Subject: Solar toy car, request for a design

Hello,

We supply novelties to a large snack manufacturer, who puts them in gift packs. For next season they want a solar powered mini toy car: put it in the sun, and it drives off. We need 300,000 a year. They reopen the price every year, so we need a car at 0.50 euro ex works, packed loose, with room to go lower later.

The pack is settled. Its pocket is 38 mm long, 25 mm wide and 17 mm high, and the car may weigh 6 g at most. The safety file and the card already state a solar supply of 0.5 V and 0.045 W in full sun, so please keep to that. There is to be no battery.

The car should run straight ahead, nose first, at 0.4 m/s or more in full sun on a smooth table. It should start by itself in half of full sun and stop in the shade. Children won't read instructions, so we want nothing to switch on or set.

It will be pressed and poked. A firm finger pushing down on its top with 20 N must not break it or stop it from running afterwards. It will also live on window sills, where we measure up to 60 °C behind the glass.

It is sold for ages eight and up under EN 71-1. Small parts are covered by the label, but no sharp point or edge may be within reach. Nothing else attaches to the car.

Please send us a proposal.

Regards,
Purchasing, novelties

---

**What half a volt has to do**

The supply comes first, because everything else lives on it. A silicon cell gives about 0.5 V, so the stated rating means one cell, at 0.045 / 0.5 = 90 mA. At 1,000 W/m², a cell of 21 x 14.4 mm receives 0.30 W, so 0.045 W asks for 15% efficiency, which is ordinary. I buy it potted in epoxy on a 23.4 x 17 mm board. With nothing to store charge, the car stops when the light gets too weak.

I take the car at 4.5 g, or 0.044 N, and allow a total drag of 6% of its weight. At a rear wheel radius of 5.2 mm that is 0.044 x 0.06 x 5.2 = 0.014 mN m on the axle. This is my guess, to be tested.

The motor has to start on very little. An iron rotor cogs, so I choose a coreless pager motor, a stock item, which suits the price. Its 10 ohm winding gives 0.9 mN m per ampere and breaks away at 0.2 V, or 20 mA. Through a 1.9:1 gear stage at 85% efficiency, the drag takes another 0.014 / (0.9 x 1.9 x 0.85) = 10 mA. The car therefore starts at about 30 mA, a third of full sun. A 2.5 ohm winding with half the turns would need twice the current, about 60 mA, while half sun gives only 45.

The can is 6 mm across and 10 mm long. An 8 mm can in the same layout would lift the roof to about 17.0 mm and use up the whole pocket.

**Getting from shaft to wheel**

The cheapest drive would be the motor shaft rubbing on a tyre. But at 15 mA idle the shaft turns at (0.5 - 0.15) / 0.0009 = 390 rad/s at most, and with its radius of 0.4 mm that is 0.16 m/s. It misses the speed. Wheels straight on the shaft fail otherwise: it comes out at one end only, and a finger's push would go through the motor's bushes.

So there is one spur stage. The alternative is a motor lying lengthwise with a crown gear. The axle needs 0.3 mm of end float each way, and that would move a crown gear 0.6 mm in and out of teeth 0.8 mm deep. With the motor across the car, float only slides the teeth along each other.

The can lies over the rear axle. Its radius of 3.0 mm, a 0.6 mm wall and a relief of 0.8 mm radius round the axle make a centre distance of 4.4 mm. Module 0.3 with 10 and 19 teeth needs 4.35, and I spend the other 0.05 on bearing play. A 4:1 wheel would have a pitch diameter of 12 mm and drag on the table inside a 10.4 mm tyre. The 19-tooth gear is 6.3 mm over its tips and clears the table by 2.05 mm.

At 35 mA the axle turns at (0.5 - 0.35) / 0.0009 / 1.9 = 88 rad/s, which is 0.46 m/s. It then has 0.02 x 0.9 x 1.9 x 0.85 = 0.029 mN m, twice the assumed drag. From rest in full sun it has 0.044 mN m. A gear pair reverses the rotation, so I order the motor to turn anticlockwise, seen from its shaft, with red on plus.

I set the motor 70 degrees above the horizontal, behind the axle. That leaves 0.47 mm between can and panel; straight above the axle it would leave 0.2.

From rest the tyres pull with 0.0436 / 5.2 = 8.4 mN. With about three quarters of the weight on the rear wheels, that takes a friction of about 0.25. Bare plastic could slip on a smooth table, so the wheels get TPE tyres.

**A finger on the roof**

The panel sits on a post 12.6 mm across, 0.7 mm behind the middle of the wheelbase. A 20 N push there puts 9.3 N on the front axle and 10.7 N on the rear one.

The floor is 0.7 mm thick. With the post's rim spreading the load, the bending moment under its centre is 9.3 x 10.95 - 10 x 3.7 = 65 N mm. The floor alone, across a hook slot, has a section modulus of 0.9 mm³ and would see 72 MPa; moist nylon yields at about 45. Two keels, each 0.8 mm wide and 1.7 mm deep, raise the modulus to 2.2 mm³ and bring the stress to about 30 MPa.

The axles are 1.2 mm stainless wire. The front one is worst: 4.7 N at each tyre, 7.95 mm out from the middle of the keel that bears on it, gives 37 N mm and 218 MPa. Soft 304 would be at its yield, so the wire has to be hard drawn. The rear axle sees about 165 MPa.

I could mould the post in one with the chassis. But the keels run underneath it, so it would have to be cored from above, which leaves the panel only a narrow rim to stick on. A separate cup with two snap hooks is better. The hooks differ in width, so it goes on one way only.

**Moulds without slides**

At 300,000 a year steel moulds pay, and at 0.50 euro every slide, screw and extra operation hurts. The chassis needs bearings across the pull, which would normally mean side cores. I split each bearing instead: two half bearings over the axle and two under it, at different places across the car. Each half then opens along the pull. The axle is threaded in from the side, with 0.2 mm of play.

The chassis is PA6. It bends enough for the motor to snap in under two jaws, and it takes warmth well. ABS would be cheaper, but grease and steady strain can crack it. Zinc would turn about 0.5 g of chassis into some 3 g and break the 6 g limit. The post is ASA, which stands up to sun. Rims and pinion are PA6 and the axle gear is acetal, so the teeth are unlike plastics and need only a trace of grease. The pad on the post is die-cut foam tape.

The hubs are blind. The axles bottom in them, which sets the 22 mm width without a gauge and also hides the wire ends.

**Leads and assembly**

1. Press the pinion on the shaft, holding the shaft in front of the can so that the brush cap bears nothing. Snap the motor into its cradle from above.
2. Press the gear on the rear axle and thread it in from the right.
3. Stretch the tyres on the rims, and press on the rear wheels. Thread in the front axle and press on its wheels.
4. Snap on the post and stick on the pad.
5. Lay the panel on its back beside the car, solder the two leads, turn it over and stick it down.

Step 5 needs leads of 25 and 27 mm. Their slack lies in a bay behind the pad, which is cut off flat there. The car isn't meant to be repaired, since the panel is glued.

**Check against the request**

- Pocket, 38 x 25 x 17 mm: met, at 33.0 x 22.0 x 15.05 mm over lug, wheels and epoxy.
- Mass, 6 g: met by estimate, at 4.5 g.
- Supply, 0.5 V and 0.045 W: met by the panel's rating.
- Speed, 0.4 m/s: met by calculation, at 0.46 m/s. The drag is to be tested.
- Start in half sun: met by calculation, at a third. To be tested with the same drag.
- Stop in shade: not shown yet. The motor needs 15 + 10 = 25 mA to keep rolling, or 28% of full sun, but with less drag as little as 15 mA, or 17%. The light in ordinary shade has to be measured against that. No switch, no battery: met.
- Straight, nose first: the polarity gives the direction; straightness is to be tested.
- 20 N on top: the chassis and axles hold with the push over the post. But even there the foam may give by the 0.47 mm that lets the panel down on the motor, and a push behind the rear axle tips the car. The post needs a hard stop under the panel, and the motor's seat a sum for the push behind. At the panel's front edge the front axle takes 17.4 N instead of 9.3, so wire, floor and hooks have to be worked out there too. Then to be tested.
- 60 °C sill: to be tested, above all the grip of the pressed nylon hubs and of the pinion on its smooth shaft. The floor's 30 MPa must also be checked against the yield of warm nylon, which is below 45.
- EN 71-1: wire ends are covered; to be tested.
- 0.50 euro, with room to go lower: not costed. It takes quotes for motor and panel, and a timed assembly. The slide-free chassis mould, the snaps in place of screws, the stock motor and the single cell serve it.
- 300,000 a year: moulding, wire cutting and die cutting suit it.

Both wheels of an axle turn together, so the car can't corner. Three weak spots stay open. With all bearing play taken outward, the contact ratio falls to an estimated 1.1, from which moulding tolerances have yet to be taken. The leads pass 0.5 mm from the left rear tyre, and only 0.2 mm when the axle has floated over to the right, so the chassis needs a clip to hold them off. And a panel stuck on by hand may lean a little, which calls for a jig.

design.py (build123d, millimetres) builds the pieces and their assembly, and ends with product, the parts list, where each made piece names the folder of its shop programs. Its other words: bodies: what moves as one, the first standing still; joins: how the copies of a body hold; joints: a tree, each at 0 in the pose drawn; couples: gears, screws, belts and cables; rolls: how it runs on the floor; cables: drawn only; order: each copy with the way it comes from, and how far; show: about six seconds of the product at work; along: threaded on before the wire is fixed; yearly: how many are made in a year; spec: the ratings, loads, sizes and flows of such a product; drives: what moves each axis; tolerances: datums, sizes and fits that matter, by piece.

FILE: design.py
"""Solar powered mini toy car: one cell, one pager motor, one spur stage to the rear axle."""

import functools
import math

from build123d import *


# Running gear. The nose points to -x, and x = 0 lies midway between the axles.
WHEELBASE = 20.5
TRACK = 22  # over the wheels' outer faces
WHEEL_W = 2.3
FRONT_TYRE_D, REAR_TYRE_D = 7.6, 10.4
FRONT_RIM_D, REAR_RIM_D = 5, 7.8
FRONT_X, FRONT_Z = -WHEELBASE / 2, FRONT_TYRE_D / 2
REAR_X, REAR_Z = WHEELBASE / 2, REAR_TYRE_D / 2
AXLE_D, AXLE_LEAD = 1.2, 0.15  # drawn wire, pointed at both ends
FRONT_AXLE_L, REAR_AXLE_L = 18, 20  # they bottom in the hubs and set the track
BEARING_D = AXLE_D + 0.2  # running fit
END_FLOAT = 0.3  # at each end of an axle

# All mouldings
DRAFT = 1
CORNER_R = 0.2
BORE_LEAD = 0.15
SHUT_OFF = 3  # the slope of openings in which the two halves of a mould meet
PRESS = 0.03  # interference of every hub on its knurled axle

# Rims and tyres
SPOKES = 6
FRONT_SPOKE_ANGLE, REAR_SPOKE_ANGLE = 15, -3
FRONT_SPOKE_W, FRONT_POCKET_D, FRONT_POCKET_DEPTH, FRONT_POCKET_R = 0.35, 3.6, 0.5, 0.15
REAR_SPOKE_W, REAR_POCKET_D, REAR_POCKET_DEPTH, REAR_POCKET_R = 0.6, 5.7, 0.3, 0.3
HUB_D, HUB_FILLET = 2.9, 0.3
HUB_BORE = AXLE_D - PRESS  # press fit of rims and gear; the axle's knurl bites into it
RIM_RECESS_D, RIM_RECESS_DEPTH = 6, 1.1  # cores out the back of a rear rim
BEAD_W, BEAD_H = 0.9, 0.2  # keeps the tyre on its rim
TYRE_STRETCH = 0.2  # on the diameter
TYRE_SHOULDER_R, TYRE_LIP_R = 0.3, 0.15

# Spur stage on the right side
# The contact ratio is 1.4 as drawn and under the car's weight, and over 1.1 with all the bearing's play taken outward.
MODULE, PRESSURE_ANGLE = 0.3, 20
PINION_TEETH, GEAR_TEETH = 10, 19
SHIFT = 0.25  # plus on the pinion, minus on the gear
PINION_THINNING, GEAR_THINNING = 0.02, 0.06  # they leave backlash when the axle is lifted toward the pinion
PINION_TIP_D, GEAR_TIP_D, ROOT_R, TIP_CLEARANCE = 3.75, 6.3, 0.3 * MODULE, 0.25 * MODULE
PINION_UNDERCUT = 8  # degrees; below the base circle its flanks make way for the gear's tips
PINION_END = 0.7  # its bore is blind, and the shaft bottoms in it
GEAR_HUB_D, GEAR_HUB_L = 2.8, 0.3
RATIO = GEAR_TEETH / PINION_TEETH
MESH_ROOM = 0.05  # half of what the axle can rise in its bearings
CENTRES = MODULE * (PINION_TEETH + GEAR_TEETH) / 2 + MESH_ROOM
ROOT_ROOM = CENTRES - (BEARING_D - AXLE_D) / 2 - TIP_CLEARANCE  # a root's radius and the other wheel's tip radius together

# Coreless motor, across the car above the rear axle
MOTOR_D, MOTOR_EDGE_R = 6, 0.2
MOTOR_L = 10  # with its cap
MOTOR_CAP_D, MOTOR_CAP_L = 5.7, 0.5
MOTOR_NOSE_D, MOTOR_NOSE_L = 2.2, 0.5
MOTOR_SHAFT_D, MOTOR_SHAFT_L, MOTOR_SHAFT_LEAD, MOTOR_BUSH_D = 0.8, 3, 0.1, 0.84
PINION_PRESS, PINION_BORE_TOLERANCE = 0.05, 0.03  # the shaft is smooth, so the fit alone carries the torque
PINION_BORE = MOTOR_SHAFT_D - PINION_PRESS  # press fit on the 0.8 mm motor shaft
MOTOR_ANGLE = 70  # from the rear axle, above the horizontal
MOTOR_X = REAR_X + CENTRES * math.cos(math.radians(MOTOR_ANGLE))
MOTOR_Z = REAR_Z + CENTRES * math.sin(math.radians(MOTOR_ANGLE))
LEAD_D, LEAD_PITCH = 0.6, 4.7

# Chassis
WALL, BUMPER_WALL = 0.7, 0.6
BEARING_WALL = 0.8  # bearers, cheeks, ribs and the motor's cradle
FLOOR_Z = 4.7
FLOOR_TOP = FLOOR_Z + WALL
NOSE_X, NOSE_W = -16.3, 11
PAN_X, PAN_W, PAN_BEVEL = -5.7, 13.6, 0.3
BUMPER_L, BUMPER_TOP, BUMPER_EDGE_R, CHIN_R = 3.4, 7.3, 0.15, 0.3
LUG_L, LUG_W, LUG_TOP = 0.9, 4.4, 5.7
WINDOW_X, WINDOW_L, WINDOW_W = -15.2, 2.5, 5.2
DECK_X, DECK_W, DECK_TOP = -11.7, 4.6, 6.4
DIMPLE_X, DIMPLE_D, DIMPLE_DEPTH = -7.5, 0.7, 0.1
SEAM_X, SEAM_STEP = -6.2, 0.1  # the deck steps up to the post
NOSE_MARK_X, NOSE_MARK_Y, NOSE_MARK_D, MARK_DEPTH = -14.7, 3.8, 1.8, 0.05  # round marks of the mould's pins
DECK_MARK_X, DECK_MARK_D = -9.7, 1.3
RIB_X, RIB_TOP = -6.5, 6.3
SLOT_W = 1.8
BEARER_X, BEARER_SLOPE = -15, 58
BEARER_L, BEARER_FOOT_L, BEARER_Z = 7.4, 5.2, 2.4  # behind the front wheel
KEEL_X, KEEL_RAMP, KEEL_Z = -12.6, 0.8, 3  # two ribs under the floor
GEAR_BAY_X = 6.3  # the pan ends here beside the gear
CRADLE_R = MOTOR_D / 2 + BEARING_WALL  # the 6 mm motor can lies in a seat of its own size, which fixes the gears' centres
CRADLE_TOP = 10.7
JAW_L, JAW_THROAT, JAW_PRELOAD = 4, 5.4, 0.1  # two jaws snap over the can and press it down into the seat
WEB_X = MOTOR_X - CRADLE_R
AXLE_RELIEF_D = AXLE_D + 0.4
CHEEK_X, CHEEK_END, CHEEK_TOP = 6.5, 12.8, 8.8
STOP_TOP = 7.1  # the right cheek stops the can below the pinion
MOTOR_FLOAT = 0.2  # between the cheeks
KEEPER_D, KEEPER_GAP = BEARING_D + 2 * BEARING_WALL, 1  # a loop under the rear axle, so far inside each cheek

# Places and lengths across the car
MOTOR_BACK_Y = BEARING_WALL - PAN_W / 2
MOTOR_FACE_Y = MOTOR_BACK_Y + MOTOR_L
CRADLE_L = MOTOR_L + MOTOR_FLOAT
STOP_Y = MOTOR_BACK_Y + CRADLE_L
RIGHT_CHEEK_Y = STOP_Y + BEARING_WALL
FRONT_HUB_L = (TRACK - NOSE_W) / 2 - END_FLOAT
REAR_HUB_L = (TRACK - PAN_W) / 2 - END_FLOAT
JAW_Y = MOTOR_BACK_Y + CRADLE_L / 2
PINION_Y = RIGHT_CHEEK_Y + END_FLOAT
PINION_GRIP = MOTOR_FACE_Y + MOTOR_SHAFT_L - PINION_Y
PINION_W = PINION_GRIP + PINION_END
GEAR_Y = RIGHT_CHEEK_Y + END_FLOAT + GEAR_HUB_L
GEAR_W = TRACK / 2 - REAR_HUB_L - GEAR_Y  # the right wheel's hub butts on it
BEARER_YS = (NOSE_W / 2, BEARING_WALL - NOSE_W / 2)  # the right faces of each pair of walls
KEEL_YS = (DECK_W / 2, BEARING_WALL - DECK_W / 2)
CHEEK_YS = (RIGHT_CHEEK_Y, MOTOR_BACK_Y)
KEEPER_YS = (STOP_Y - KEEPER_GAP, MOTOR_BACK_Y + KEEPER_GAP + BEARING_WALL)

# Post and pad under the panel
POST_X, POST_D, POST_H = 0.7, 12.6, 5.9
POST_WALL, POST_DRAFT, POST_GAP = 1.1, 0.5, 0.15
PIP_Z, PIP_D, PIP_H, PIP_R, PIP_ANGLE = 3.4, 1.1, 0.15, 0.12, 3  # where the melt enters
SPIGOT_H, SPIGOT_LEAD, POST_PLAY = 1, 0.3, 0.2  # centres the post
SPIGOT_D = POST_D - 2 * POST_WALL - POST_PLAY
HOOK_X, HOOK_T = 2.6, 1  # two hooks hang inside the post and snap through the floor
HOOKS = ((0, 1.8), (180, 2.4))  # angle and width; the widths differ, so the post goes on one way only
BARB, BARB_LAND, BARB_L, BARB_RAMP, BARB_PLAY = 0.35, 0.2, 1.1, 30, 0.15
CATCH_Z = -WALL - BARB_PLAY
HOOK_WINDOW_L = 1  # over each barb
PAD_D, PAD_T, PAD_CORNER_R = 12, 1.5, 0.5  # double-sided foam tape
PAD_FLAT = 2  # behind its centre; the slack of the leads lies in the bay that this leaves

# Solar panel
PANEL_X, PANEL_L, PANEL_W, PANEL_R = 4.1, 23.4, 17, 2.2
PANEL_Z = FLOOR_TOP + POST_H + PAD_T
BOARD_T = 1
DOME_H, DOME_RUN = 1.25, 4  # the epoxy's height, and how far inside the board's edge it is reached
DOME_ANGLES = (20, 32, 44, 56, 68, 80)  # sections along its elliptic shoulder
CELL_L, CELL_W, CELL_R, CELL_T = 21, 14.4, 0.3, 0.3
FINGERS, FINGER_PITCH, FINGER_W = 5, 2.4, 0.5
RIBBON_X, RIBBON_L, RIBBON_W, CONDUCTOR_T = 9.7, 13.8, 1.2, 0.1
JOINT_Y, JOINT_D = -7.3, 1  # the ribbon is soldered through the board here
TERMINAL_D, TERMINAL_T, TERMINAL_R = 1.8, 0.2, 0.15

# The leads bow out beside the cap, run in under the panel and come back in a loop to the solder pads, as x and y of the car
LEAD_BEND_R, LEAD_STATIONS, BOW_Y = 3 * LEAD_D, 16, -7.9
PLUS_PAD, MINUS_PAD = (5.1, -4.2), (3.8, -1)
RED_WAY = ((8.1, BOW_Y), (7.2, -5), (9, 3.2), (PLUS_PAD[0], 3.2), PLUS_PAD)  # 25 mm of lead
BLACK_WAY = ((12.3, BOW_Y), (8.5, -4.8), (9.8, 4), (MINUS_PAD[0], 4), MINUS_PAD)  # 27 mm of lead

# Output in full sun
CELL_VOLTS, CELL_AMPS = 0.5, 0.09
MOTOR_OHMS, MOTOR_NM_PER_AMP, MOTOR_START_VOLTS = 10, 0.0009, 0.2
MOTOR_IDLE_AMPS, MOTOR_RUN_AMPS = 0.015, 0.035
MOTOR_START_AMPS = MOTOR_START_VOLTS / MOTOR_OHMS
MOTOR_STALL_AMPS = min(CELL_VOLTS / MOTOR_OHMS, CELL_AMPS)
MESH_EFFICIENCY = 0.85

ON_BASE = (Align.CENTER, Align.CENTER, Align.MIN)
HANGING = (Align.CENTER, Align.CENTER, Align.MAX)
FROM_LEFT = (Align.MIN, Align.CENTER)
FROM_FOOT = (Align.CENTER, Align.MIN)


def side_plane(y):
    """A sketch plane at y with the car's x and z as its axes; it extrudes toward -y."""
    return Plane.XZ.offset(-y)


def circles(part, diameter):
    return part.edges().filter_by(GeomType.CIRCLE).filter_by(lambda edge: math.isclose(2 * edge.radius, diameter, abs_tol=1e-4))


def corners(sketch, diameter):
    """The corners of a half section that lie on a diameter, from the bottom up."""
    return sketch.vertices().filter_by(lambda corner: math.isclose(2 * corner.X, diameter, abs_tol=1e-4)).sort_by(Axis.Y)


def slope(degrees):
    return math.tan(math.radians(degrees))


def opening(outline, y, length, tip_z, mouth_z):
    """A side outline, so long across the car about y at its tip, and a little longer toward its mouth."""
    tip, mouth = length / 2, length / 2 + abs(mouth_z - tip_z) * slope(SHUT_OFF)
    with BuildPart() as room:
        extrude(side_plane(y) * outline, amount=length, both=True)
        with BuildSketch(Plane.YZ):
            Polygon((y - tip, tip_z), (y + tip, tip_z), (y + mouth, mouth_z), (y - mouth, mouth_z), align=None)
        extrude(amount=WHEELBASE, both=True, mode=Mode.INTERSECT)
    return room.part


def bearing_outline(x, z, mouth_z, diameter):
    r = diameter / 2
    with BuildSketch() as outline:
        with BuildLine():
            ThreePointArc((x - r, z), (x, z + math.copysign(r, z - mouth_z)), (x + r, z))
            Polyline((x + r, z), (x + SLOT_W / 2, mouth_z), (x - SLOT_W / 2, mouth_z), (x - r, z))
        make_face()
    return outline.sketch


def half_bearing(x, y, z, mouth_z):
    """A U for an axle in the wall whose right face lies at y: open toward mouth_z, and led in from the right."""
    bore, lead_in = bearing_outline(x, z, mouth_z, BEARING_D), bearing_outline(x, z, mouth_z, BEARING_D + 2 * BORE_LEAD)
    notch = opening(bore, y - BEARING_WALL / 2, BEARING_WALL + 2 * BORE_LEAD, z + math.copysign(BEARING_D, z - mouth_z), mouth_z)
    with BuildPart() as room:
        loft([side_plane(y - BORE_LEAD) * bore, side_plane(y) * lead_in])
        add(notch)
    return room.part


def lower_bearings():
    """The halves under the axles, open upward: in the front bearers and in the rear keepers."""
    return [half_bearing(FRONT_X, y, FRONT_Z, FLOOR_Z) for y in BEARER_YS] + [half_bearing(REAR_X, y, REAR_Z, CHEEK_TOP) for y in KEEPER_YS]


def upper_bearings():
    """The halves over the axles, open downward, which carry the car: in the keels and in the cheeks."""
    return [half_bearing(FRONT_X, y, FRONT_Z, KEEL_Z) for y in KEEL_YS] + [half_bearing(REAR_X, y, REAR_Z, FLOOR_Z) for y in CHEEK_YS]


def seat_outline():
    with BuildSketch() as seat:
        with Locations((MOTOR_X, MOTOR_Z)):
            Circle(MOTOR_D / 2)
            Rectangle(MOTOR_D, CRADLE_R, align=FROM_FOOT)
    return seat.sketch


def jaw_window():
    """The room between and under the jaws. It is open below, and leaves the rear jaw as a springy bar."""
    r, grip_z, sill_z = MOTOR_D / 2, MOTOR_Z - JAW_PRELOAD, 2 * MOTOR_Z - CRADLE_TOP
    with BuildSketch() as outline:
        with Locations((MOTOR_X, grip_z)):
            Circle(r)
            Rectangle(JAW_THROAT, CRADLE_R, align=FROM_FOOT)
        Polygon((web_back(FLOOR_Z), FLOOR_Z), (MOTOR_X + CRADLE_R, FLOOR_Z), (MOTOR_X + CRADLE_R, sill_z), (MOTOR_X + r, sill_z),
                (MOTOR_X + r, grip_z), (MOTOR_X - r, grip_z), align=None)
    return opening(outline.sketch, JAW_Y, JAW_L, CRADLE_TOP, FLOOR_Z)


def web_back(z):
    return MOTOR_X - MOTOR_D / 2 - (MOTOR_Z - JAW_PRELOAD - z) * slope(DRAFT)


def make_chassis():
    web_foot = WEB_X - (MOTOR_Z - FLOOR_TOP) * slope(DRAFT)
    web_heel, web_head = (web_back(FLOOR_Z), FLOOR_Z), (web_back(MOTOR_Z), MOTOR_Z)
    bearer_foot = BEARER_X + (FLOOR_Z - BEARER_Z) / slope(BEARER_SLOPE)
    seat, window, bearings = seat_outline(), jaw_window(), lower_bearings() + upper_bearings()
    with BuildPart() as chassis:
        # floor: the narrow nose with its window and axle slots, and the wide pan
        with BuildSketch(Plane.XY.offset(FLOOR_Z)):
            with Locations((NOSE_X, 0)):
                Rectangle(GEAR_BAY_X - NOSE_X, NOSE_W, align=FROM_LEFT)
            with Locations((WINDOW_X, 0)):
                RectangleRounded(WINDOW_L, WINDOW_W, CORNER_R, align=FROM_LEFT, mode=Mode.SUBTRACT)
            with Locations((FRONT_X, 0)):
                Rectangle(SLOT_W, NOSE_W, mode=Mode.SUBTRACT)
                Rectangle(SLOT_W, DECK_W)
        extrude(amount=WALL)
        fillet(chassis.faces().sort_by(Axis.Z)[-1].inner_wires()[0].edges(), BUMPER_EDGE_R)
        with BuildSketch(side_plane(PAN_W / 2)):
            Polygon((PAN_X, FLOOR_TOP), (PAN_X + PAN_BEVEL, FLOOR_Z), (GEAR_BAY_X, FLOOR_Z), (GEAR_BAY_X, FLOOR_TOP), align=None)
        extrude(amount=PAN_W)

        # bumper with its rounded edges, its lug, and the marks in its floor
        with BuildSketch(Plane.XY.offset(FLOOR_TOP)):
            with Locations((NOSE_X, 0)):
                Rectangle(BUMPER_L, NOSE_W, align=FROM_LEFT)
            with Locations((NOSE_X + BUMPER_WALL, 0)):
                RectangleRounded(BUMPER_L, NOSE_W - 2 * BUMPER_WALL, CORNER_R, align=FROM_LEFT, mode=Mode.SUBTRACT)
        extrude(amount=BUMPER_TOP - FLOOR_TOP)
        fillet(chassis.edges().group_by(Axis.X)[0].sort_by(Axis.Z)[0], CHIN_R)
        fillet(chassis.edges().group_by(Axis.Z)[-1], BUMPER_EDGE_R)
        with Locations((NOSE_X, 0, LUG_TOP)):
            Box(LUG_L, LUG_W, WALL, align=(Align.MAX, Align.CENTER, Align.MAX))
        with Locations(*[(NOSE_MARK_X, side * NOSE_MARK_Y, FLOOR_TOP) for side in (-1, 1)]):
            Cylinder(NOSE_MARK_D / 2, MARK_DEPTH, align=HANGING, mode=Mode.SUBTRACT)

        # cross rib, and the deck that bridges the axle slot
        with BuildSketch(Plane.XY.offset(FLOOR_TOP)):
            with Locations((RIB_X, 0)):
                Rectangle(WALL, NOSE_W, align=FROM_LEFT)
        extrude(amount=RIB_TOP - FLOOR_TOP)
        for x, top in ((DECK_X, DECK_TOP), (SEAM_X, DECK_TOP + SEAM_STEP)):
            with BuildSketch(Plane.XY.offset(FLOOR_TOP)):
                with Locations((x, 0)):
                    Rectangle(POST_X - x, DECK_W, align=FROM_LEFT)
                with Locations((POST_X, 0)):
                    Circle(POST_D / 2 + POST_GAP, mode=Mode.SUBTRACT)
            extrude(amount=top - FLOOR_TOP)
        for x, diameter, depth in ((DIMPLE_X, DIMPLE_D, DIMPLE_DEPTH), (DECK_MARK_X, DECK_MARK_D, MARK_DEPTH)):
            with Locations((x, 0, DECK_TOP)):
                Cylinder(diameter / 2, depth, align=HANGING, mode=Mode.SUBTRACT)
        with BuildSketch(Plane.XY.offset(FLOOR_Z)):  # the deck is hollow from below
            with Locations((DECK_X + WALL, 0)):
                RectangleRounded(RIB_X - DECK_X - WALL, DECK_W - 2 * BEARING_WALL, CORNER_R, align=FROM_LEFT)
        extrude(amount=DECK_TOP - FLOOR_TOP, mode=Mode.SUBTRACT)

        # spigot for the post, and the slots for its hooks
        with BuildSketch(Plane.XY.offset(FLOOR_TOP)):
            with Locations((POST_X, 0)):
                Circle(SPIGOT_D / 2)
                Circle(SPIGOT_D / 2 - WALL, mode=Mode.SUBTRACT)
        extrude(amount=SPIGOT_H)
        chamfer(circles(chassis, SPIGOT_D).sort_by(Axis.Z)[-1], SPIGOT_LEAD)
        fillet([circles(chassis, d).sort_by(Axis.Z)[0] for d in (SPIGOT_D, SPIGOT_D - 2 * WALL)], CORNER_R)
        with BuildSketch(Plane.XY.offset(FLOOR_Z)):
            for angle, width in HOOKS:
                with Locations(Pos(POST_X, 0) * Rot(0, 0, angle) * Pos(HOOK_X, 0)):
                    Rectangle(HOOK_T + BARB + POST_PLAY, width + POST_PLAY, align=(Align.MAX, Align.CENTER))
        extrude(amount=WALL, mode=Mode.SUBTRACT)

        # bearers under the nose
        for y in BEARER_YS:
            with BuildSketch(side_plane(y)):
                Polygon((BEARER_X, FLOOR_Z), (bearer_foot, BEARER_Z), (bearer_foot + BEARER_FOOT_L, BEARER_Z), (BEARER_X + BEARER_L, FLOOR_Z), align=None)
            extrude(amount=BEARING_WALL)

        # keels: they carry a finger's push on the panel from the post to both axles
        for y in KEEL_YS:
            with BuildSketch(side_plane(y)):
                Polygon((KEEL_X, FLOOR_Z), (KEEL_X + KEEL_RAMP, KEEL_Z), (GEAR_BAY_X, KEEL_Z), web_heel, align=None)
            extrude(amount=BEARING_WALL)

        # motor cradle: a trough on a web
        with BuildSketch(side_plane(STOP_Y)) as cradle:
            with Locations((MOTOR_X, MOTOR_Z)):
                Circle(CRADLE_R)
            Polygon((GEAR_BAY_X, FLOOR_Z), web_heel, web_head, (WEB_X, MOTOR_Z), (web_foot, FLOOR_TOP), (GEAR_BAY_X, FLOOR_TOP), align=None)
            roots = [(web_foot, FLOOR_TOP), (web_head[0], MOTOR_Z - math.sqrt(CRADLE_R**2 - (MOTOR_D / 2) ** 2))]
            fillet([cradle.vertices().sort_by_distance(root)[0] for root in roots], CORNER_R)
            with Locations((REAR_X, REAR_Z)):
                Circle(AXLE_RELIEF_D / 2, mode=Mode.SUBTRACT)
            with Locations((MOTOR_X, CRADLE_TOP)):
                Rectangle(2 * CRADLE_R, CRADLE_R, align=FROM_FOOT, mode=Mode.SUBTRACT)
        extrude(amount=CRADLE_L)

        # keepers: they hang from the cradle and pass under the rear axle
        for y in KEEPER_YS:
            with BuildSketch(side_plane(y)):
                with Locations((REAR_X, REAR_Z)):
                    Circle(KEEPER_D / 2)
                Polygon(web_heel, (REAR_X, FLOOR_Z), (REAR_X + KEEPER_D / 2, REAR_Z), (MOTOR_X, MOTOR_Z), web_head, align=None)
            extrude(amount=BEARING_WALL)

        # the motor's seat, on either side of the jaws
        for y in (STOP_Y, JAW_Y - JAW_L / 2):
            extrude(side_plane(y) * seat, amount=(CRADLE_L - JAW_L) / 2, dir=(0, -1, 0), mode=Mode.SUBTRACT)
        add(window, mode=Mode.SUBTRACT)

        # cheeks: they bear on the rear axle, and the motor lies between them
        for y, top in zip(CHEEK_YS, (STOP_TOP, CHEEK_TOP)):
            with BuildSketch(side_plane(y)):
                Polygon((GEAR_BAY_X, FLOOR_Z), (REAR_X + KEEPER_D / 2, FLOOR_Z), (CHEEK_END, FLOOR_TOP), (CHEEK_END, top), (WEB_X, top),
                        (CHEEK_X, FLOOR_TOP), (GEAR_BAY_X, FLOOR_TOP), align=None)
            extrude(amount=BEARING_WALL)

        # each axle runs in four staggered half bearings
        add(bearings, mode=Mode.SUBTRACT)
    return chassis.part


def hook_face(z):
    """The outer face of the post's hook on +x, which leans by the draft."""
    return HOOK_X - (z - CATCH_Z) * slope(DRAFT)


def hook(width):
    root_z, tip_z, land_z = POST_H - POST_WALL, CATCH_Z - BARB_L, CATCH_Z - BARB_LAND
    root, tip = width / 2 + root_z * slope(POST_DRAFT), width / 2 + tip_z * slope(POST_DRAFT)
    with BuildPart() as arm:
        with BuildSketch(Plane.XZ):
            Polygon((hook_face(root_z), root_z), (hook_face(root_z) - HOOK_T, root_z), (hook_face(tip_z) - HOOK_T, tip_z),
                    (HOOK_X + BARB - (land_z - tip_z) * slope(BARB_RAMP), tip_z), (HOOK_X + BARB, land_z), (HOOK_X + BARB, CATCH_Z), (HOOK_X, CATCH_Z), align=None)
        extrude(amount=width, both=True)
        with BuildSketch(Plane.YZ):
            Polygon((-tip, tip_z), (tip, tip_z), (root, root_z), (-root, root_z), align=None)
        extrude(amount=POST_D / 2, mode=Mode.INTERSECT)
    return arm.part


def hook_window(width):
    """The room over a barb, up through the post's top."""
    far = HOOK_X + HOOK_WINDOW_L
    with BuildSketch() as outline:
        Polygon((HOOK_X, CATCH_Z), (far, CATCH_Z), (far + (POST_H - CATCH_Z) * slope(SHUT_OFF), POST_H), (hook_face(POST_H), POST_H), align=None)
    return opening(outline.sketch, 0, width, CATCH_Z, POST_H)


def make_post():
    bore, depth = POST_D - 2 * POST_WALL, POST_H - POST_WALL  # a cup that is open below
    bore_end, top_d = bore - 2 * depth * slope(DRAFT), POST_D - 2 * POST_H * slope(POST_DRAFT)
    hooks = [Rot(0, 0, angle) * hook(width) for angle, width in HOOKS]
    windows = [Rot(0, 0, angle) * hook_window(width) for angle, width in HOOKS]
    pip_way = Rot(0, 0, PIP_ANGLE) * side_plane(POST_WALL / 2 - POST_D / 2).location * Pos(0, PIP_Z)
    with BuildPart() as post:
        with BuildSketch(Plane.XZ) as section:
            Polygon((bore / 2, 0), (POST_D / 2, 0), (top_d / 2, POST_H), (0, POST_H), (0, depth), (bore_end / 2, depth), align=None)
            fillet(corners(section, top_d), CORNER_R)
            fillet(corners(section, bore_end), POST_WALL / 2)
            chamfer(corners(section, bore), SPIGOT_LEAD)
        revolve(axis=Axis.Z)
        with Locations(pip_way):
            Cylinder(PIP_D / 2, POST_WALL / 2 + PIP_H, align=ON_BASE)
        fillet(post.faces().sort_by(Axis.Y)[0].edges(), PIP_R)
        add(hooks)
        fillet(post.edges().filter_by(Axis.Y).filter_by_position(Axis.Z, depth - CORNER_R, depth + CORNER_R).sort_by_distance((0, 0, depth))[:2], POST_WALL / 2)
        add(windows, mode=Mode.SUBTRACT)
    return post.part


def make_foam_pad():
    with BuildPart() as pad:
        with BuildSketch() as outline:
            Circle(PAD_D / 2)
            with Locations((PAD_FLAT, 0)):
                Rectangle(PAD_D, PAD_D, align=FROM_LEFT, mode=Mode.SUBTRACT)
            fillet(outline.vertices().group_by(Axis.X)[-1], PAD_CORNER_R)
        extrude(amount=PAD_T)
    return pad.part


def bead_section(seat_d):
    """The ridge round the middle of a rim's seat, as points of a half section, from the outer face inward."""
    r, z = seat_d / 2, -WHEEL_W / 2
    return [(r, z + BEAD_W / 2), (r + BEAD_H, z + BEAD_W / 2 - BEAD_H), (r + BEAD_H, z - BEAD_W / 2 + BEAD_H), (r, z - BEAD_W / 2)]


def rim(rim_d, hub_l, axle_l, spoke_w, pocket_d, pocket_depth, pocket_r, cored):
    """A wheel centre with its outer face on z = 0 and its hub toward -z."""
    with BuildPart() as wheel:
        with BuildSketch(Plane.XZ) as section:
            Polygon((0, 0), (0, -hub_l), (HUB_D / 2, -hub_l), (HUB_D / 2, -WHEEL_W), (rim_d / 2, -WHEEL_W), *reversed(bead_section(rim_d)), (rim_d / 2, 0), align=None)
            seat = corners(section, rim_d)
            fillet([seat[0], seat[-1]], CORNER_R)
            if cored:
                with Locations((HUB_D / 2, -WHEEL_W)):
                    Rectangle((RIM_RECESS_D - HUB_D) / 2, RIM_RECESS_DEPTH, align=Align.MIN, mode=Mode.SUBTRACT)
                fillet(corners(section, RIM_RECESS_D)[-1], HUB_FILLET)
            fillet(corners(section, HUB_D)[-1], HUB_FILLET)
        revolve(axis=Axis.Z)
        with BuildSketch() as pockets:
            Circle(pocket_d / 2)
            with PolarLocations(0, SPOKES // 2, angular_range=180):
                Rectangle(rim_d, spoke_w, mode=Mode.SUBTRACT)
            fillet(pockets.vertices(), pocket_r)
        extrude(amount=-pocket_depth, mode=Mode.SUBTRACT)
        with Locations((0, 0, -hub_l)):
            Cylinder(HUB_BORE / 2, hub_l - (TRACK - axle_l) / 2, align=ON_BASE, mode=Mode.SUBTRACT)
        chamfer(wheel.edges().group_by(Axis.Z)[0], BORE_LEAD)
    return wheel.part


def make_front_rim():
    return rim(FRONT_RIM_D, FRONT_HUB_L, FRONT_AXLE_L, FRONT_SPOKE_W, FRONT_POCKET_D, FRONT_POCKET_DEPTH, FRONT_POCKET_R, cored=False)


def make_rear_rim():
    return rim(REAR_RIM_D, REAR_HUB_L, REAR_AXLE_L, REAR_SPOKE_W, REAR_POCKET_D, REAR_POCKET_DEPTH, REAR_POCKET_R, cored=True)


def tyre(tyre_d, rim_d):
    """A smooth ring with its outer face on z = 0, grooved inside for the rim's bead."""
    seat_d = rim_d - TYRE_STRETCH
    with BuildPart() as ring:
        with BuildSketch(Plane.XZ) as section:
            Polygon((seat_d / 2, 0), *bead_section(seat_d), (seat_d / 2, -WHEEL_W), (tyre_d / 2, -WHEEL_W), (tyre_d / 2, 0), align=None)
            fillet(corners(section, tyre_d), TYRE_SHOULDER_R)
            seat = corners(section, seat_d)
            fillet([seat[0], seat[-1]], TYRE_LIP_R)
        revolve(axis=Axis.Z)
    return ring.part


def make_front_tyre():
    return tyre(FRONT_TYRE_D, FRONT_RIM_D)


def make_rear_tyre():
    return tyre(REAR_TYRE_D, REAR_RIM_D)


def axle(length):
    with BuildPart() as wire:
        Cylinder(AXLE_D / 2, length)
        chamfer(circles(wire, AXLE_D), AXLE_LEAD)
    return wire.part


def make_front_axle():
    return axle(FRONT_AXLE_L)


def make_rear_axle():
    return axle(REAR_AXLE_L)


def spur_outline(teeth, shift, thinning, tip_d, root_r, undercut=0):
    """Involute teeth with rounded roots, the first one on +x."""
    alpha = math.radians(PRESSURE_ANGLE)
    pitch_r = MODULE * teeth / 2
    base_r, tip_r = pitch_r * math.cos(alpha), tip_d / 2
    thickness = MODULE * (math.pi / 2 + 2 * shift * math.tan(alpha)) - thinning

    def flank(r, side):
        pressure = math.acos(min(base_r / r, 1))
        angle = side * (thickness / (2 * pitch_r) + math.tan(alpha) - alpha - math.tan(pressure) + pressure)
        return r * math.cos(angle), r * math.sin(angle)

    radii = [base_r + (tip_r - base_r) * (k / 5) ** 2 for k in range(6)]
    foot_x, foot_y = flank(base_r, 1)
    apex = (foot_x - foot_y / math.tan(math.atan2(foot_y, foot_x) + math.radians(undercut)), 0)
    with BuildSketch() as tooth:
        with BuildLine():
            for side in (-1, 1):
                Line(apex, flank(base_r, side))
                Spline(*[flank(r, side) for r in radii])
            ThreePointArc(flank(tip_r, -1), (tip_r, 0), flank(tip_r, 1))
        make_face()
    with BuildSketch() as outline:
        Circle(root_r)
        with PolarLocations(0, teeth):
            add(tooth.sketch)
        fillet(outline.vertices().filter_by(lambda corner: math.isclose(math.hypot(corner.X, corner.Y), root_r, abs_tol=1e-4)), ROOT_R)
    return outline.sketch


def make_pinion():
    outline = spur_outline(PINION_TEETH, SHIFT, PINION_THINNING, PINION_TIP_D, ROOT_ROOM - GEAR_TIP_D / 2, PINION_UNDERCUT)
    with BuildPart() as pinion:
        extrude(outline, amount=PINION_W)
        Cylinder(PINION_BORE / 2, PINION_GRIP, align=ON_BASE, mode=Mode.SUBTRACT)
        chamfer(circles(pinion, PINION_BORE).sort_by(Axis.Z)[0], BORE_LEAD)
    return pinion.part


def make_axle_gear():
    outline = spur_outline(GEAR_TEETH, -SHIFT, GEAR_THINNING, GEAR_TIP_D, ROOT_ROOM - PINION_TIP_D / 2)
    with BuildPart() as gear:
        extrude(outline, amount=GEAR_W)
        Cylinder(GEAR_HUB_D / 2, GEAR_HUB_L, align=HANGING)  # thrust face against the right cheek
        fillet(circles(gear, GEAR_HUB_D).sort_by(Axis.Z)[-1], CORNER_R)
        Hole(HUB_BORE / 2)
        chamfer(circles(gear, HUB_BORE).sort_by(Axis.Z)[0], BORE_LEAD)
    return gear.part


# Bought motor: the can's front face lies on z = 0 and the shaft points to +z.
def make_motor_can():
    with BuildPart() as can:
        Cylinder(MOTOR_D / 2, MOTOR_L - MOTOR_CAP_L, align=HANGING)
        fillet(circles(can, MOTOR_D), MOTOR_EDGE_R)
        Cylinder(MOTOR_NOSE_D / 2, MOTOR_NOSE_L, align=ON_BASE)
        Hole(MOTOR_BUSH_D / 2)
    return can.part


def make_motor_cap():
    with BuildPart() as cap:  # carries the brushes; the two leads leave its face
        with Locations((0, 0, -MOTOR_L)):
            Cylinder(MOTOR_CAP_D / 2, MOTOR_CAP_L, align=ON_BASE)
        fillet(cap.edges().sort_by(Axis.Z)[0], MOTOR_EDGE_R)
    return cap.part


def make_motor_shaft():
    with BuildPart() as shaft:
        with Locations((0, 0, MOTOR_SHAFT_L)):
            Cylinder(MOTOR_SHAFT_D / 2, MOTOR_SHAFT_L + MOTOR_L - 2 * MOTOR_CAP_L, align=HANGING)
        chamfer(shaft.edges().sort_by(Axis.Z)[-1], MOTOR_SHAFT_LEAD)
    return shaft.part


# Bought solar panel: the board's back lies on z = 0.
def make_panel_board():
    with BuildPart() as board:
        with BuildSketch():
            RectangleRounded(PANEL_L, PANEL_W, PANEL_R)
        extrude(amount=BOARD_T)
    return board.part


@functools.cache
def dome(sunk=0):
    """The pillow of epoxy on the board, or the same pillow lying so much lower."""
    shoulder = [(math.cos(math.radians(a)), math.sin(math.radians(a))) for a in DOME_ANGLES]
    (out_foot, up_foot), (out_crown, up_crown) = shoulder[0], shoulder[-1]
    with BuildPart() as pillow:
        for out, up in shoulder:
            inset = DOME_RUN * (out_foot - out) / (out_foot - out_crown)
            height = DOME_H * (up - up_foot) / (up_crown - up_foot)
            with BuildSketch(Plane.XY.offset(BOARD_T + height - sunk)):
                RectangleRounded(PANEL_L - 2 * inset, PANEL_W - 2 * inset, PANEL_R - inset / 4)
        loft()
    return pillow.part


def cell_outline():
    with BuildSketch() as outline:
        RectangleRounded(CELL_L, CELL_W, CELL_R)
    return outline.sketch


def conductor_outline():
    """The silver fingers, and the bus ribbon across their rear ends with its solder joint."""
    with BuildSketch() as outline:
        with GridLocations(0, FINGER_PITCH, 1, FINGERS):
            Rectangle(2 * RIBBON_X, FINGER_W)
        with Locations((RIBBON_X, 0)):
            Rectangle(RIBBON_W, RIBBON_L)
        with Locations((RIBBON_X, JOINT_Y)):
            Circle(JOINT_D / 2)
    return outline.sketch


def room_above(outline, depth):
    """All within the outline that lies less than depth under the pillow's face."""
    with BuildPart() as room:
        extrude(Plane.XY.offset(BOARD_T) * outline, amount=2 * DOME_H)
        add(dome(depth), mode=Mode.SUBTRACT)
    return room.part


def make_panel_potting():
    with BuildPart() as potting:
        add(dome())
        add(room_above(cell_outline(), CELL_T), mode=Mode.SUBTRACT)
        add(room_above(conductor_outline(), CONDUCTOR_T), mode=Mode.SUBTRACT)
    return potting.part


def make_panel_cell():
    with BuildPart() as cell:
        add(dome())
        add(room_above(cell_outline(), CELL_T), mode=Mode.INTERSECT)
        add(room_above(conductor_outline(), CONDUCTOR_T), mode=Mode.SUBTRACT)
    return cell.part


def make_panel_ribbon():
    with BuildPart() as ribbon:
        add(dome())
        add(room_above(conductor_outline(), CONDUCTOR_T), mode=Mode.INTERSECT)
    return ribbon.part


def make_panel_terminal():
    with BuildPart() as terminal:
        Cylinder(TERMINAL_D / 2, TERMINAL_T, align=HANGING)
        fillet(terminal.edges().sort_by(Axis.Z)[0], TERMINAL_R)
    return terminal.part


def wheel_places(x, z, spoke_angle):
    """Left and right wheel of an axle."""
    return [Location((x, side * TRACK / 2, z), (-90 * side, 0, -side * spoke_angle)) for side in (-1, 1)]


if __name__ == "__main__":
    front, rear = wheel_places(FRONT_X, FRONT_Z, FRONT_SPOKE_ANGLE), wheel_places(REAR_X, REAR_Z, REAR_SPOKE_ANGLE)
    front_rim, rear_rim, front_tyre, rear_tyre = make_front_rim(), make_rear_rim(), make_front_tyre(), make_rear_tyre()
    terminal = make_panel_terminal()
    motor = Location((MOTOR_X, MOTOR_FACE_Y, MOTOR_Z), (-90, 0, 0))
    panel = Location((PANEL_X, 0, PANEL_Z))
    assembly = Compound(children=[
        Location((0, 0, 0)) * make_chassis(),  # Chassis-1
        Location((POST_X, 0, FLOOR_TOP)) * make_post(),  # Post-1
        Location((POST_X, 0, FLOOR_TOP + POST_H)) * make_foam_pad(),  # Foam pad-1
        Location((FRONT_X, 0, FRONT_Z), (-90, 0, 0)) * make_front_axle(),  # Front axle-1
        *[place * front_rim for place in front],  # Front rim
        *[place * front_tyre for place in front],  # Front tyre
        Location((REAR_X, 0, REAR_Z), (-90, 0, 0)) * make_rear_axle(),  # Rear axle-1
        *[place * rear_rim for place in rear],  # Rear rim
        *[place * rear_tyre for place in rear],  # Rear tyre
        Location((REAR_X, GEAR_Y, REAR_Z), (-90, 0, -MOTOR_ANGLE)) * make_axle_gear(),  # Axle gear-1
        Location((MOTOR_X, PINION_Y, MOTOR_Z), (-90, 0, 180 + 180 / PINION_TEETH - MOTOR_ANGLE)) * make_pinion(),  # Pinion-1
        motor * make_motor_can(),  # Motor can-1
        motor * make_motor_cap(),  # Motor cap-1
        motor * make_motor_shaft(),  # Motor shaft-1
        panel * make_panel_board(),  # Panel board-1
        panel * make_panel_potting(),  # Panel potting-1
        panel * make_panel_cell(),  # Panel cell-1
        panel * make_panel_ribbon(),  # Panel ribbon-1
        *[Location((x, y, PANEL_Z)) * terminal for x, y in (PLUS_PAD, MINUS_PAD)],  # Panel terminal
    ])

MOTOR = f"coreless motor 6 x 10, shaft 0.8 x 3, 1.5 V, 14000 rpm, {MOTOR_OHMS} ohm, starts at {MOTOR_START_VOLTS} V, anticlockwise seen from the shaft with red on plus"
PANEL = "small solar panel 0.5 V 0.045 W, 23.4 x 17 x 2.3, one cell under epoxy"
LEFT, RIGHT, ABOVE = [0, -1, 0], [0, 1, 0], [0, 0, 1]
AXLE_SPEED = round(math.degrees((CELL_VOLTS - MOTOR_RUN_AMPS * MOTOR_OHMS) / MOTOR_NM_PER_AMP / RATIO), -2)


def axle_torque(amps, friction_amps):
    return round((amps - friction_amps) * MOTOR_NM_PER_AMP * RATIO * MESH_EFFICIENCY, 6)


def lead(colour, cap_x, way):
    """One of the motor's leads, from its cap along the panel's back to a solder pad."""
    bow = [(MOTOR_X + cap_x, y, MOTOR_Z) for y in (MOTOR_BACK_Y, BOW_Y)]
    path = FilletPolyline(*bow, *[(x, y, PANEL_Z - LEAD_D / 2) for x, y in way], radius=LEAD_BEND_R).wire()
    stations = [k / LEAD_STATIONS for k in range(LEAD_STATIONS + 1)]
    return {"d": LEAD_D, "finish": f"{colour} plastic",
            "through": [["frame", [round(v, 2) for v in path @ t], [round(v, 2) for v in path % t]] for t in stations]}


def wheel_steps(end, number, way):
    """The tyre is stretched onto its rim, and the wheel is pressed onto the axle."""
    name = f"{end.lower()} wheel {number}"
    return [{"group": name, "steps": [{"put": [f"{end} rim-{number}"]}, {"put": [f"{end} tyre-{number}"], "from": way, "travel": 5}]},
            {"put": [f"@{name}"], "from": way, "travel": 8}]


product = {
    "name": "Solar powered mini toy car",
    "yearly": 300000,
    "pieces": {
        "Chassis": {"folder": "chassis", "material": "PA6", "finish": "#5e6065 plastic"},
        "Post": {"folder": "post", "material": "ASA", "finish": "#4a4b4f plastic"},
        "Foam pad": {"folder": "foam_pad", "material": "foam", "finish": "black foam"},
        "Front axle": {"folder": "front_axle", "material": "stainless steel 304", "finish": "stainless steel"},
        "Rear axle": {"folder": "rear_axle", "material": "stainless steel 304", "finish": "stainless steel"},
        "Front rim": {"folder": "front_rim", "material": "PA6", "finish": "#96979d plastic"},
        "Rear rim": {"folder": "rear_rim", "material": "PA6", "finish": "#96979d plastic"},
        "Front tyre": {"folder": "front_tyre", "material": "TPE", "finish": "black rubber"},
        "Rear tyre": {"folder": "rear_tyre", "material": "TPE", "finish": "black rubber"},
        "Axle gear": {"folder": "axle_gear", "material": "acetal (POM)", "finish": "black plastic"},
        "Pinion": {"folder": "pinion", "material": "PA6", "finish": "white plastic"},
        "Motor can": {"bought": MOTOR, "material": "steel, nickel plated", "finish": "nickel", "grams": 1.1},
        "Motor cap": {"bought": MOTOR, "material": "PA6", "finish": "#1f9138 plastic", "grams": 0.02},
        "Motor shaft": {"bought": MOTOR, "material": "stainless steel", "finish": "steel", "grams": 0.05},
        "Panel board": {"bought": PANEL, "material": "phenolic laminate", "finish": "#b0802f plastic", "grams": 0.6},
        "Panel potting": {"bought": PANEL, "material": "epoxy", "finish": "#2b2d38 plastic", "grams": 0.4},
        "Panel cell": {"bought": PANEL, "material": "silicon", "finish": "#6474b4 plastic", "grams": 0.2},
        "Panel ribbon": {"bought": PANEL, "material": "tinned copper", "finish": "tinned", "grams": 0.06},
        "Panel terminal": {"bought": PANEL, "material": "tinned copper", "finish": "tinned"},
    },
    "bodies": {
        "frame": ["Chassis-1"],
        "front wheels": ["Front axle-1", "Front rim-1", "Front rim-2", "Front tyre-1", "Front tyre-2"],
        "rear wheels": ["Rear axle-1", "Axle gear-1", "Rear rim-1", "Rear rim-2", "Rear tyre-1", "Rear tyre-2"],
        "rotor": ["Motor shaft-1", "Pinion-1"],
    },
    "joins": [
        ["Post-1", "Chassis-1", "snap"],
        ["Foam pad-1", "Post-1", "glue"],
        ["Panel board-1", "Foam pad-1", "glue"],
        ["Motor can-1", "Chassis-1", "snap"],  # the jaws also grip the can against turning; the cheeks stop it lengthwise
        ["Pinion-1", "Motor shaft-1", "press"],
        ["Axle gear-1", "Rear axle-1", "press"],
        *[[f"{end} rim-{n}", f"{end} axle-1", "press"] for end in ("Front", "Rear") for n in (1, 2)],
        *[[f"{end} tyre-{n}", f"{end} rim-{n}", "press"] for end in ("Front", "Rear") for n in (1, 2)],
        # The layers of the panel come bonded in epoxy.
        ["Panel potting-1", "Panel board-1", "glue"],
        ["Panel cell-1", "Panel potting-1", "glue"],
        ["Panel ribbon-1", "Panel cell-1", "glue"],
        *[[f"Panel terminal-{n}", "Panel board-1", "glue"] for n in (1, 2)],
    ],
    "joints": [
        {"name": "front axle", "type": "hinge", "on": "frame", "moves": "front wheels", "at": [FRONT_X, 0, FRONT_Z], "axis": LEFT},
        {"name": "rear axle", "type": "hinge", "on": "frame", "moves": "rear wheels", "at": [REAR_X, 0, REAR_Z], "axis": LEFT},
        {"name": "motor", "type": "hinge", "on": "frame", "moves": "rotor", "at": [MOTOR_X, MOTOR_FACE_Y, MOTOR_Z], "axis": LEFT},
    ],
    "couples": [{"follows": "motor", "drive": "rear axle", "ratio": -RATIO, "between": ["Pinion-1", "Axle gear-1"]}],
    # Nothing controls the drive: these figures hold in full sun, and fall with the light.
    "drives": [{"joint": "rear axle", "by": ["Motor can-1", "Motor shaft-1"],
                "rated": axle_torque(MOTOR_RUN_AMPS, MOTOR_IDLE_AMPS), "peak": axle_torque(MOTOR_STALL_AMPS, MOTOR_START_AMPS), "speed": AXLE_SPEED}],
    "rolls": {"along": [-1, 0, 0], "driven_by": "rear axle",
              "wheels": [["front axle", "Front tyre-1", "Front tyre-2"], ["rear axle", "Rear tyre-1", "Rear tyre-2"]]},
    # One rail: the solar cell, 0.5 V and up to 90 mA in full sun. One load: the motor, which breaks away at 20 mA, starts
    # the car at 30 mA (a third of full sun) and takes 50 mA stalled. The red lead joins the plus pad (Panel terminal-1) to
    # one brush, the black lead the other brush to the minus pad (Panel terminal-2). Both are soldered and bear 0.5 A.
    # So wired, the motor's shaft turns anticlockwise, seen from the right side, and the car runs nose first.
    # Light starts the car and shade stops it: it has no switch, driver, brake or sensor.
    "cables": [lead("red", -LEAD_PITCH / 2, RED_WAY), lead("black", LEAD_PITCH / 2, BLACK_WAY)],
    "order": [
        {"put": ["Chassis-1"]},
        # While the pinion is pressed on, thin jaws hold the shaft in front of the can's nose, so the brush cap bears nothing.
        {"group": "motor", "steps": [{"put": ["Motor can-1", "Motor cap-1", "Motor shaft-1"]}, {"put": ["Pinion-1"], "from": RIGHT, "travel": 5}]},
        {"put": ["@motor"], "from": ABOVE, "travel": 8},
        {"group": "driven axle", "steps": [{"put": ["Rear axle-1"]}, {"put": ["Axle gear-1"], "from": RIGHT, "travel": 8}]},
        {"put": ["@driven axle"], "from": RIGHT, "travel": 22},
        *wheel_steps("Rear", 1, LEFT),
        *wheel_steps("Rear", 2, RIGHT),
        {"put": ["Front axle-1"], "from": RIGHT, "travel": 20},
        *wheel_steps("Front", 1, LEFT),
        *wheel_steps("Front", 2, RIGHT),
        {"put": ["Post-1"], "from": ABOVE, "travel": 10},
        {"put": ["Foam pad-1"], "from": ABOVE, "travel": 5},
        # The panel lies on its back beside the left wheels while the leads are soldered. It is then turned over, and their
        # slack is laid in the bay behind the foam pad as it comes down; as cables they have no step
        {"put": ["Panel board-1", "Panel potting-1", "Panel cell-1", "Panel ribbon-1", "Panel terminal-1", "Panel terminal-2"], "from": ABOVE, "travel": 10},
    ],
    "show": [{"move": {"rear axle": 180}, "seconds": 2}, {"move": {"rear axle": 900}, "seconds": 4, "steady": True}],
    "tolerances": {"Pinion": {"features": [{"at": [0, 0, PINION_GRIP / 2], "size": [-PINION_BORE_TOLERANCE, PINION_BORE_TOLERANCE]}]}},
    "spec": {
        "size": [33, 22, 15],
        "grams": 4.5,
        "volts": CELL_VOLTS,
        "watts": CELL_VOLTS * CELL_AMPS,
        "loads": [{"on": "Panel potting-1", "newtons": 20, "way": [0, 0, -1], "at": [POST_X, 0, PANEL_Z + BOARD_T + DOME_H]}],  # a finger's firm push
    },
}
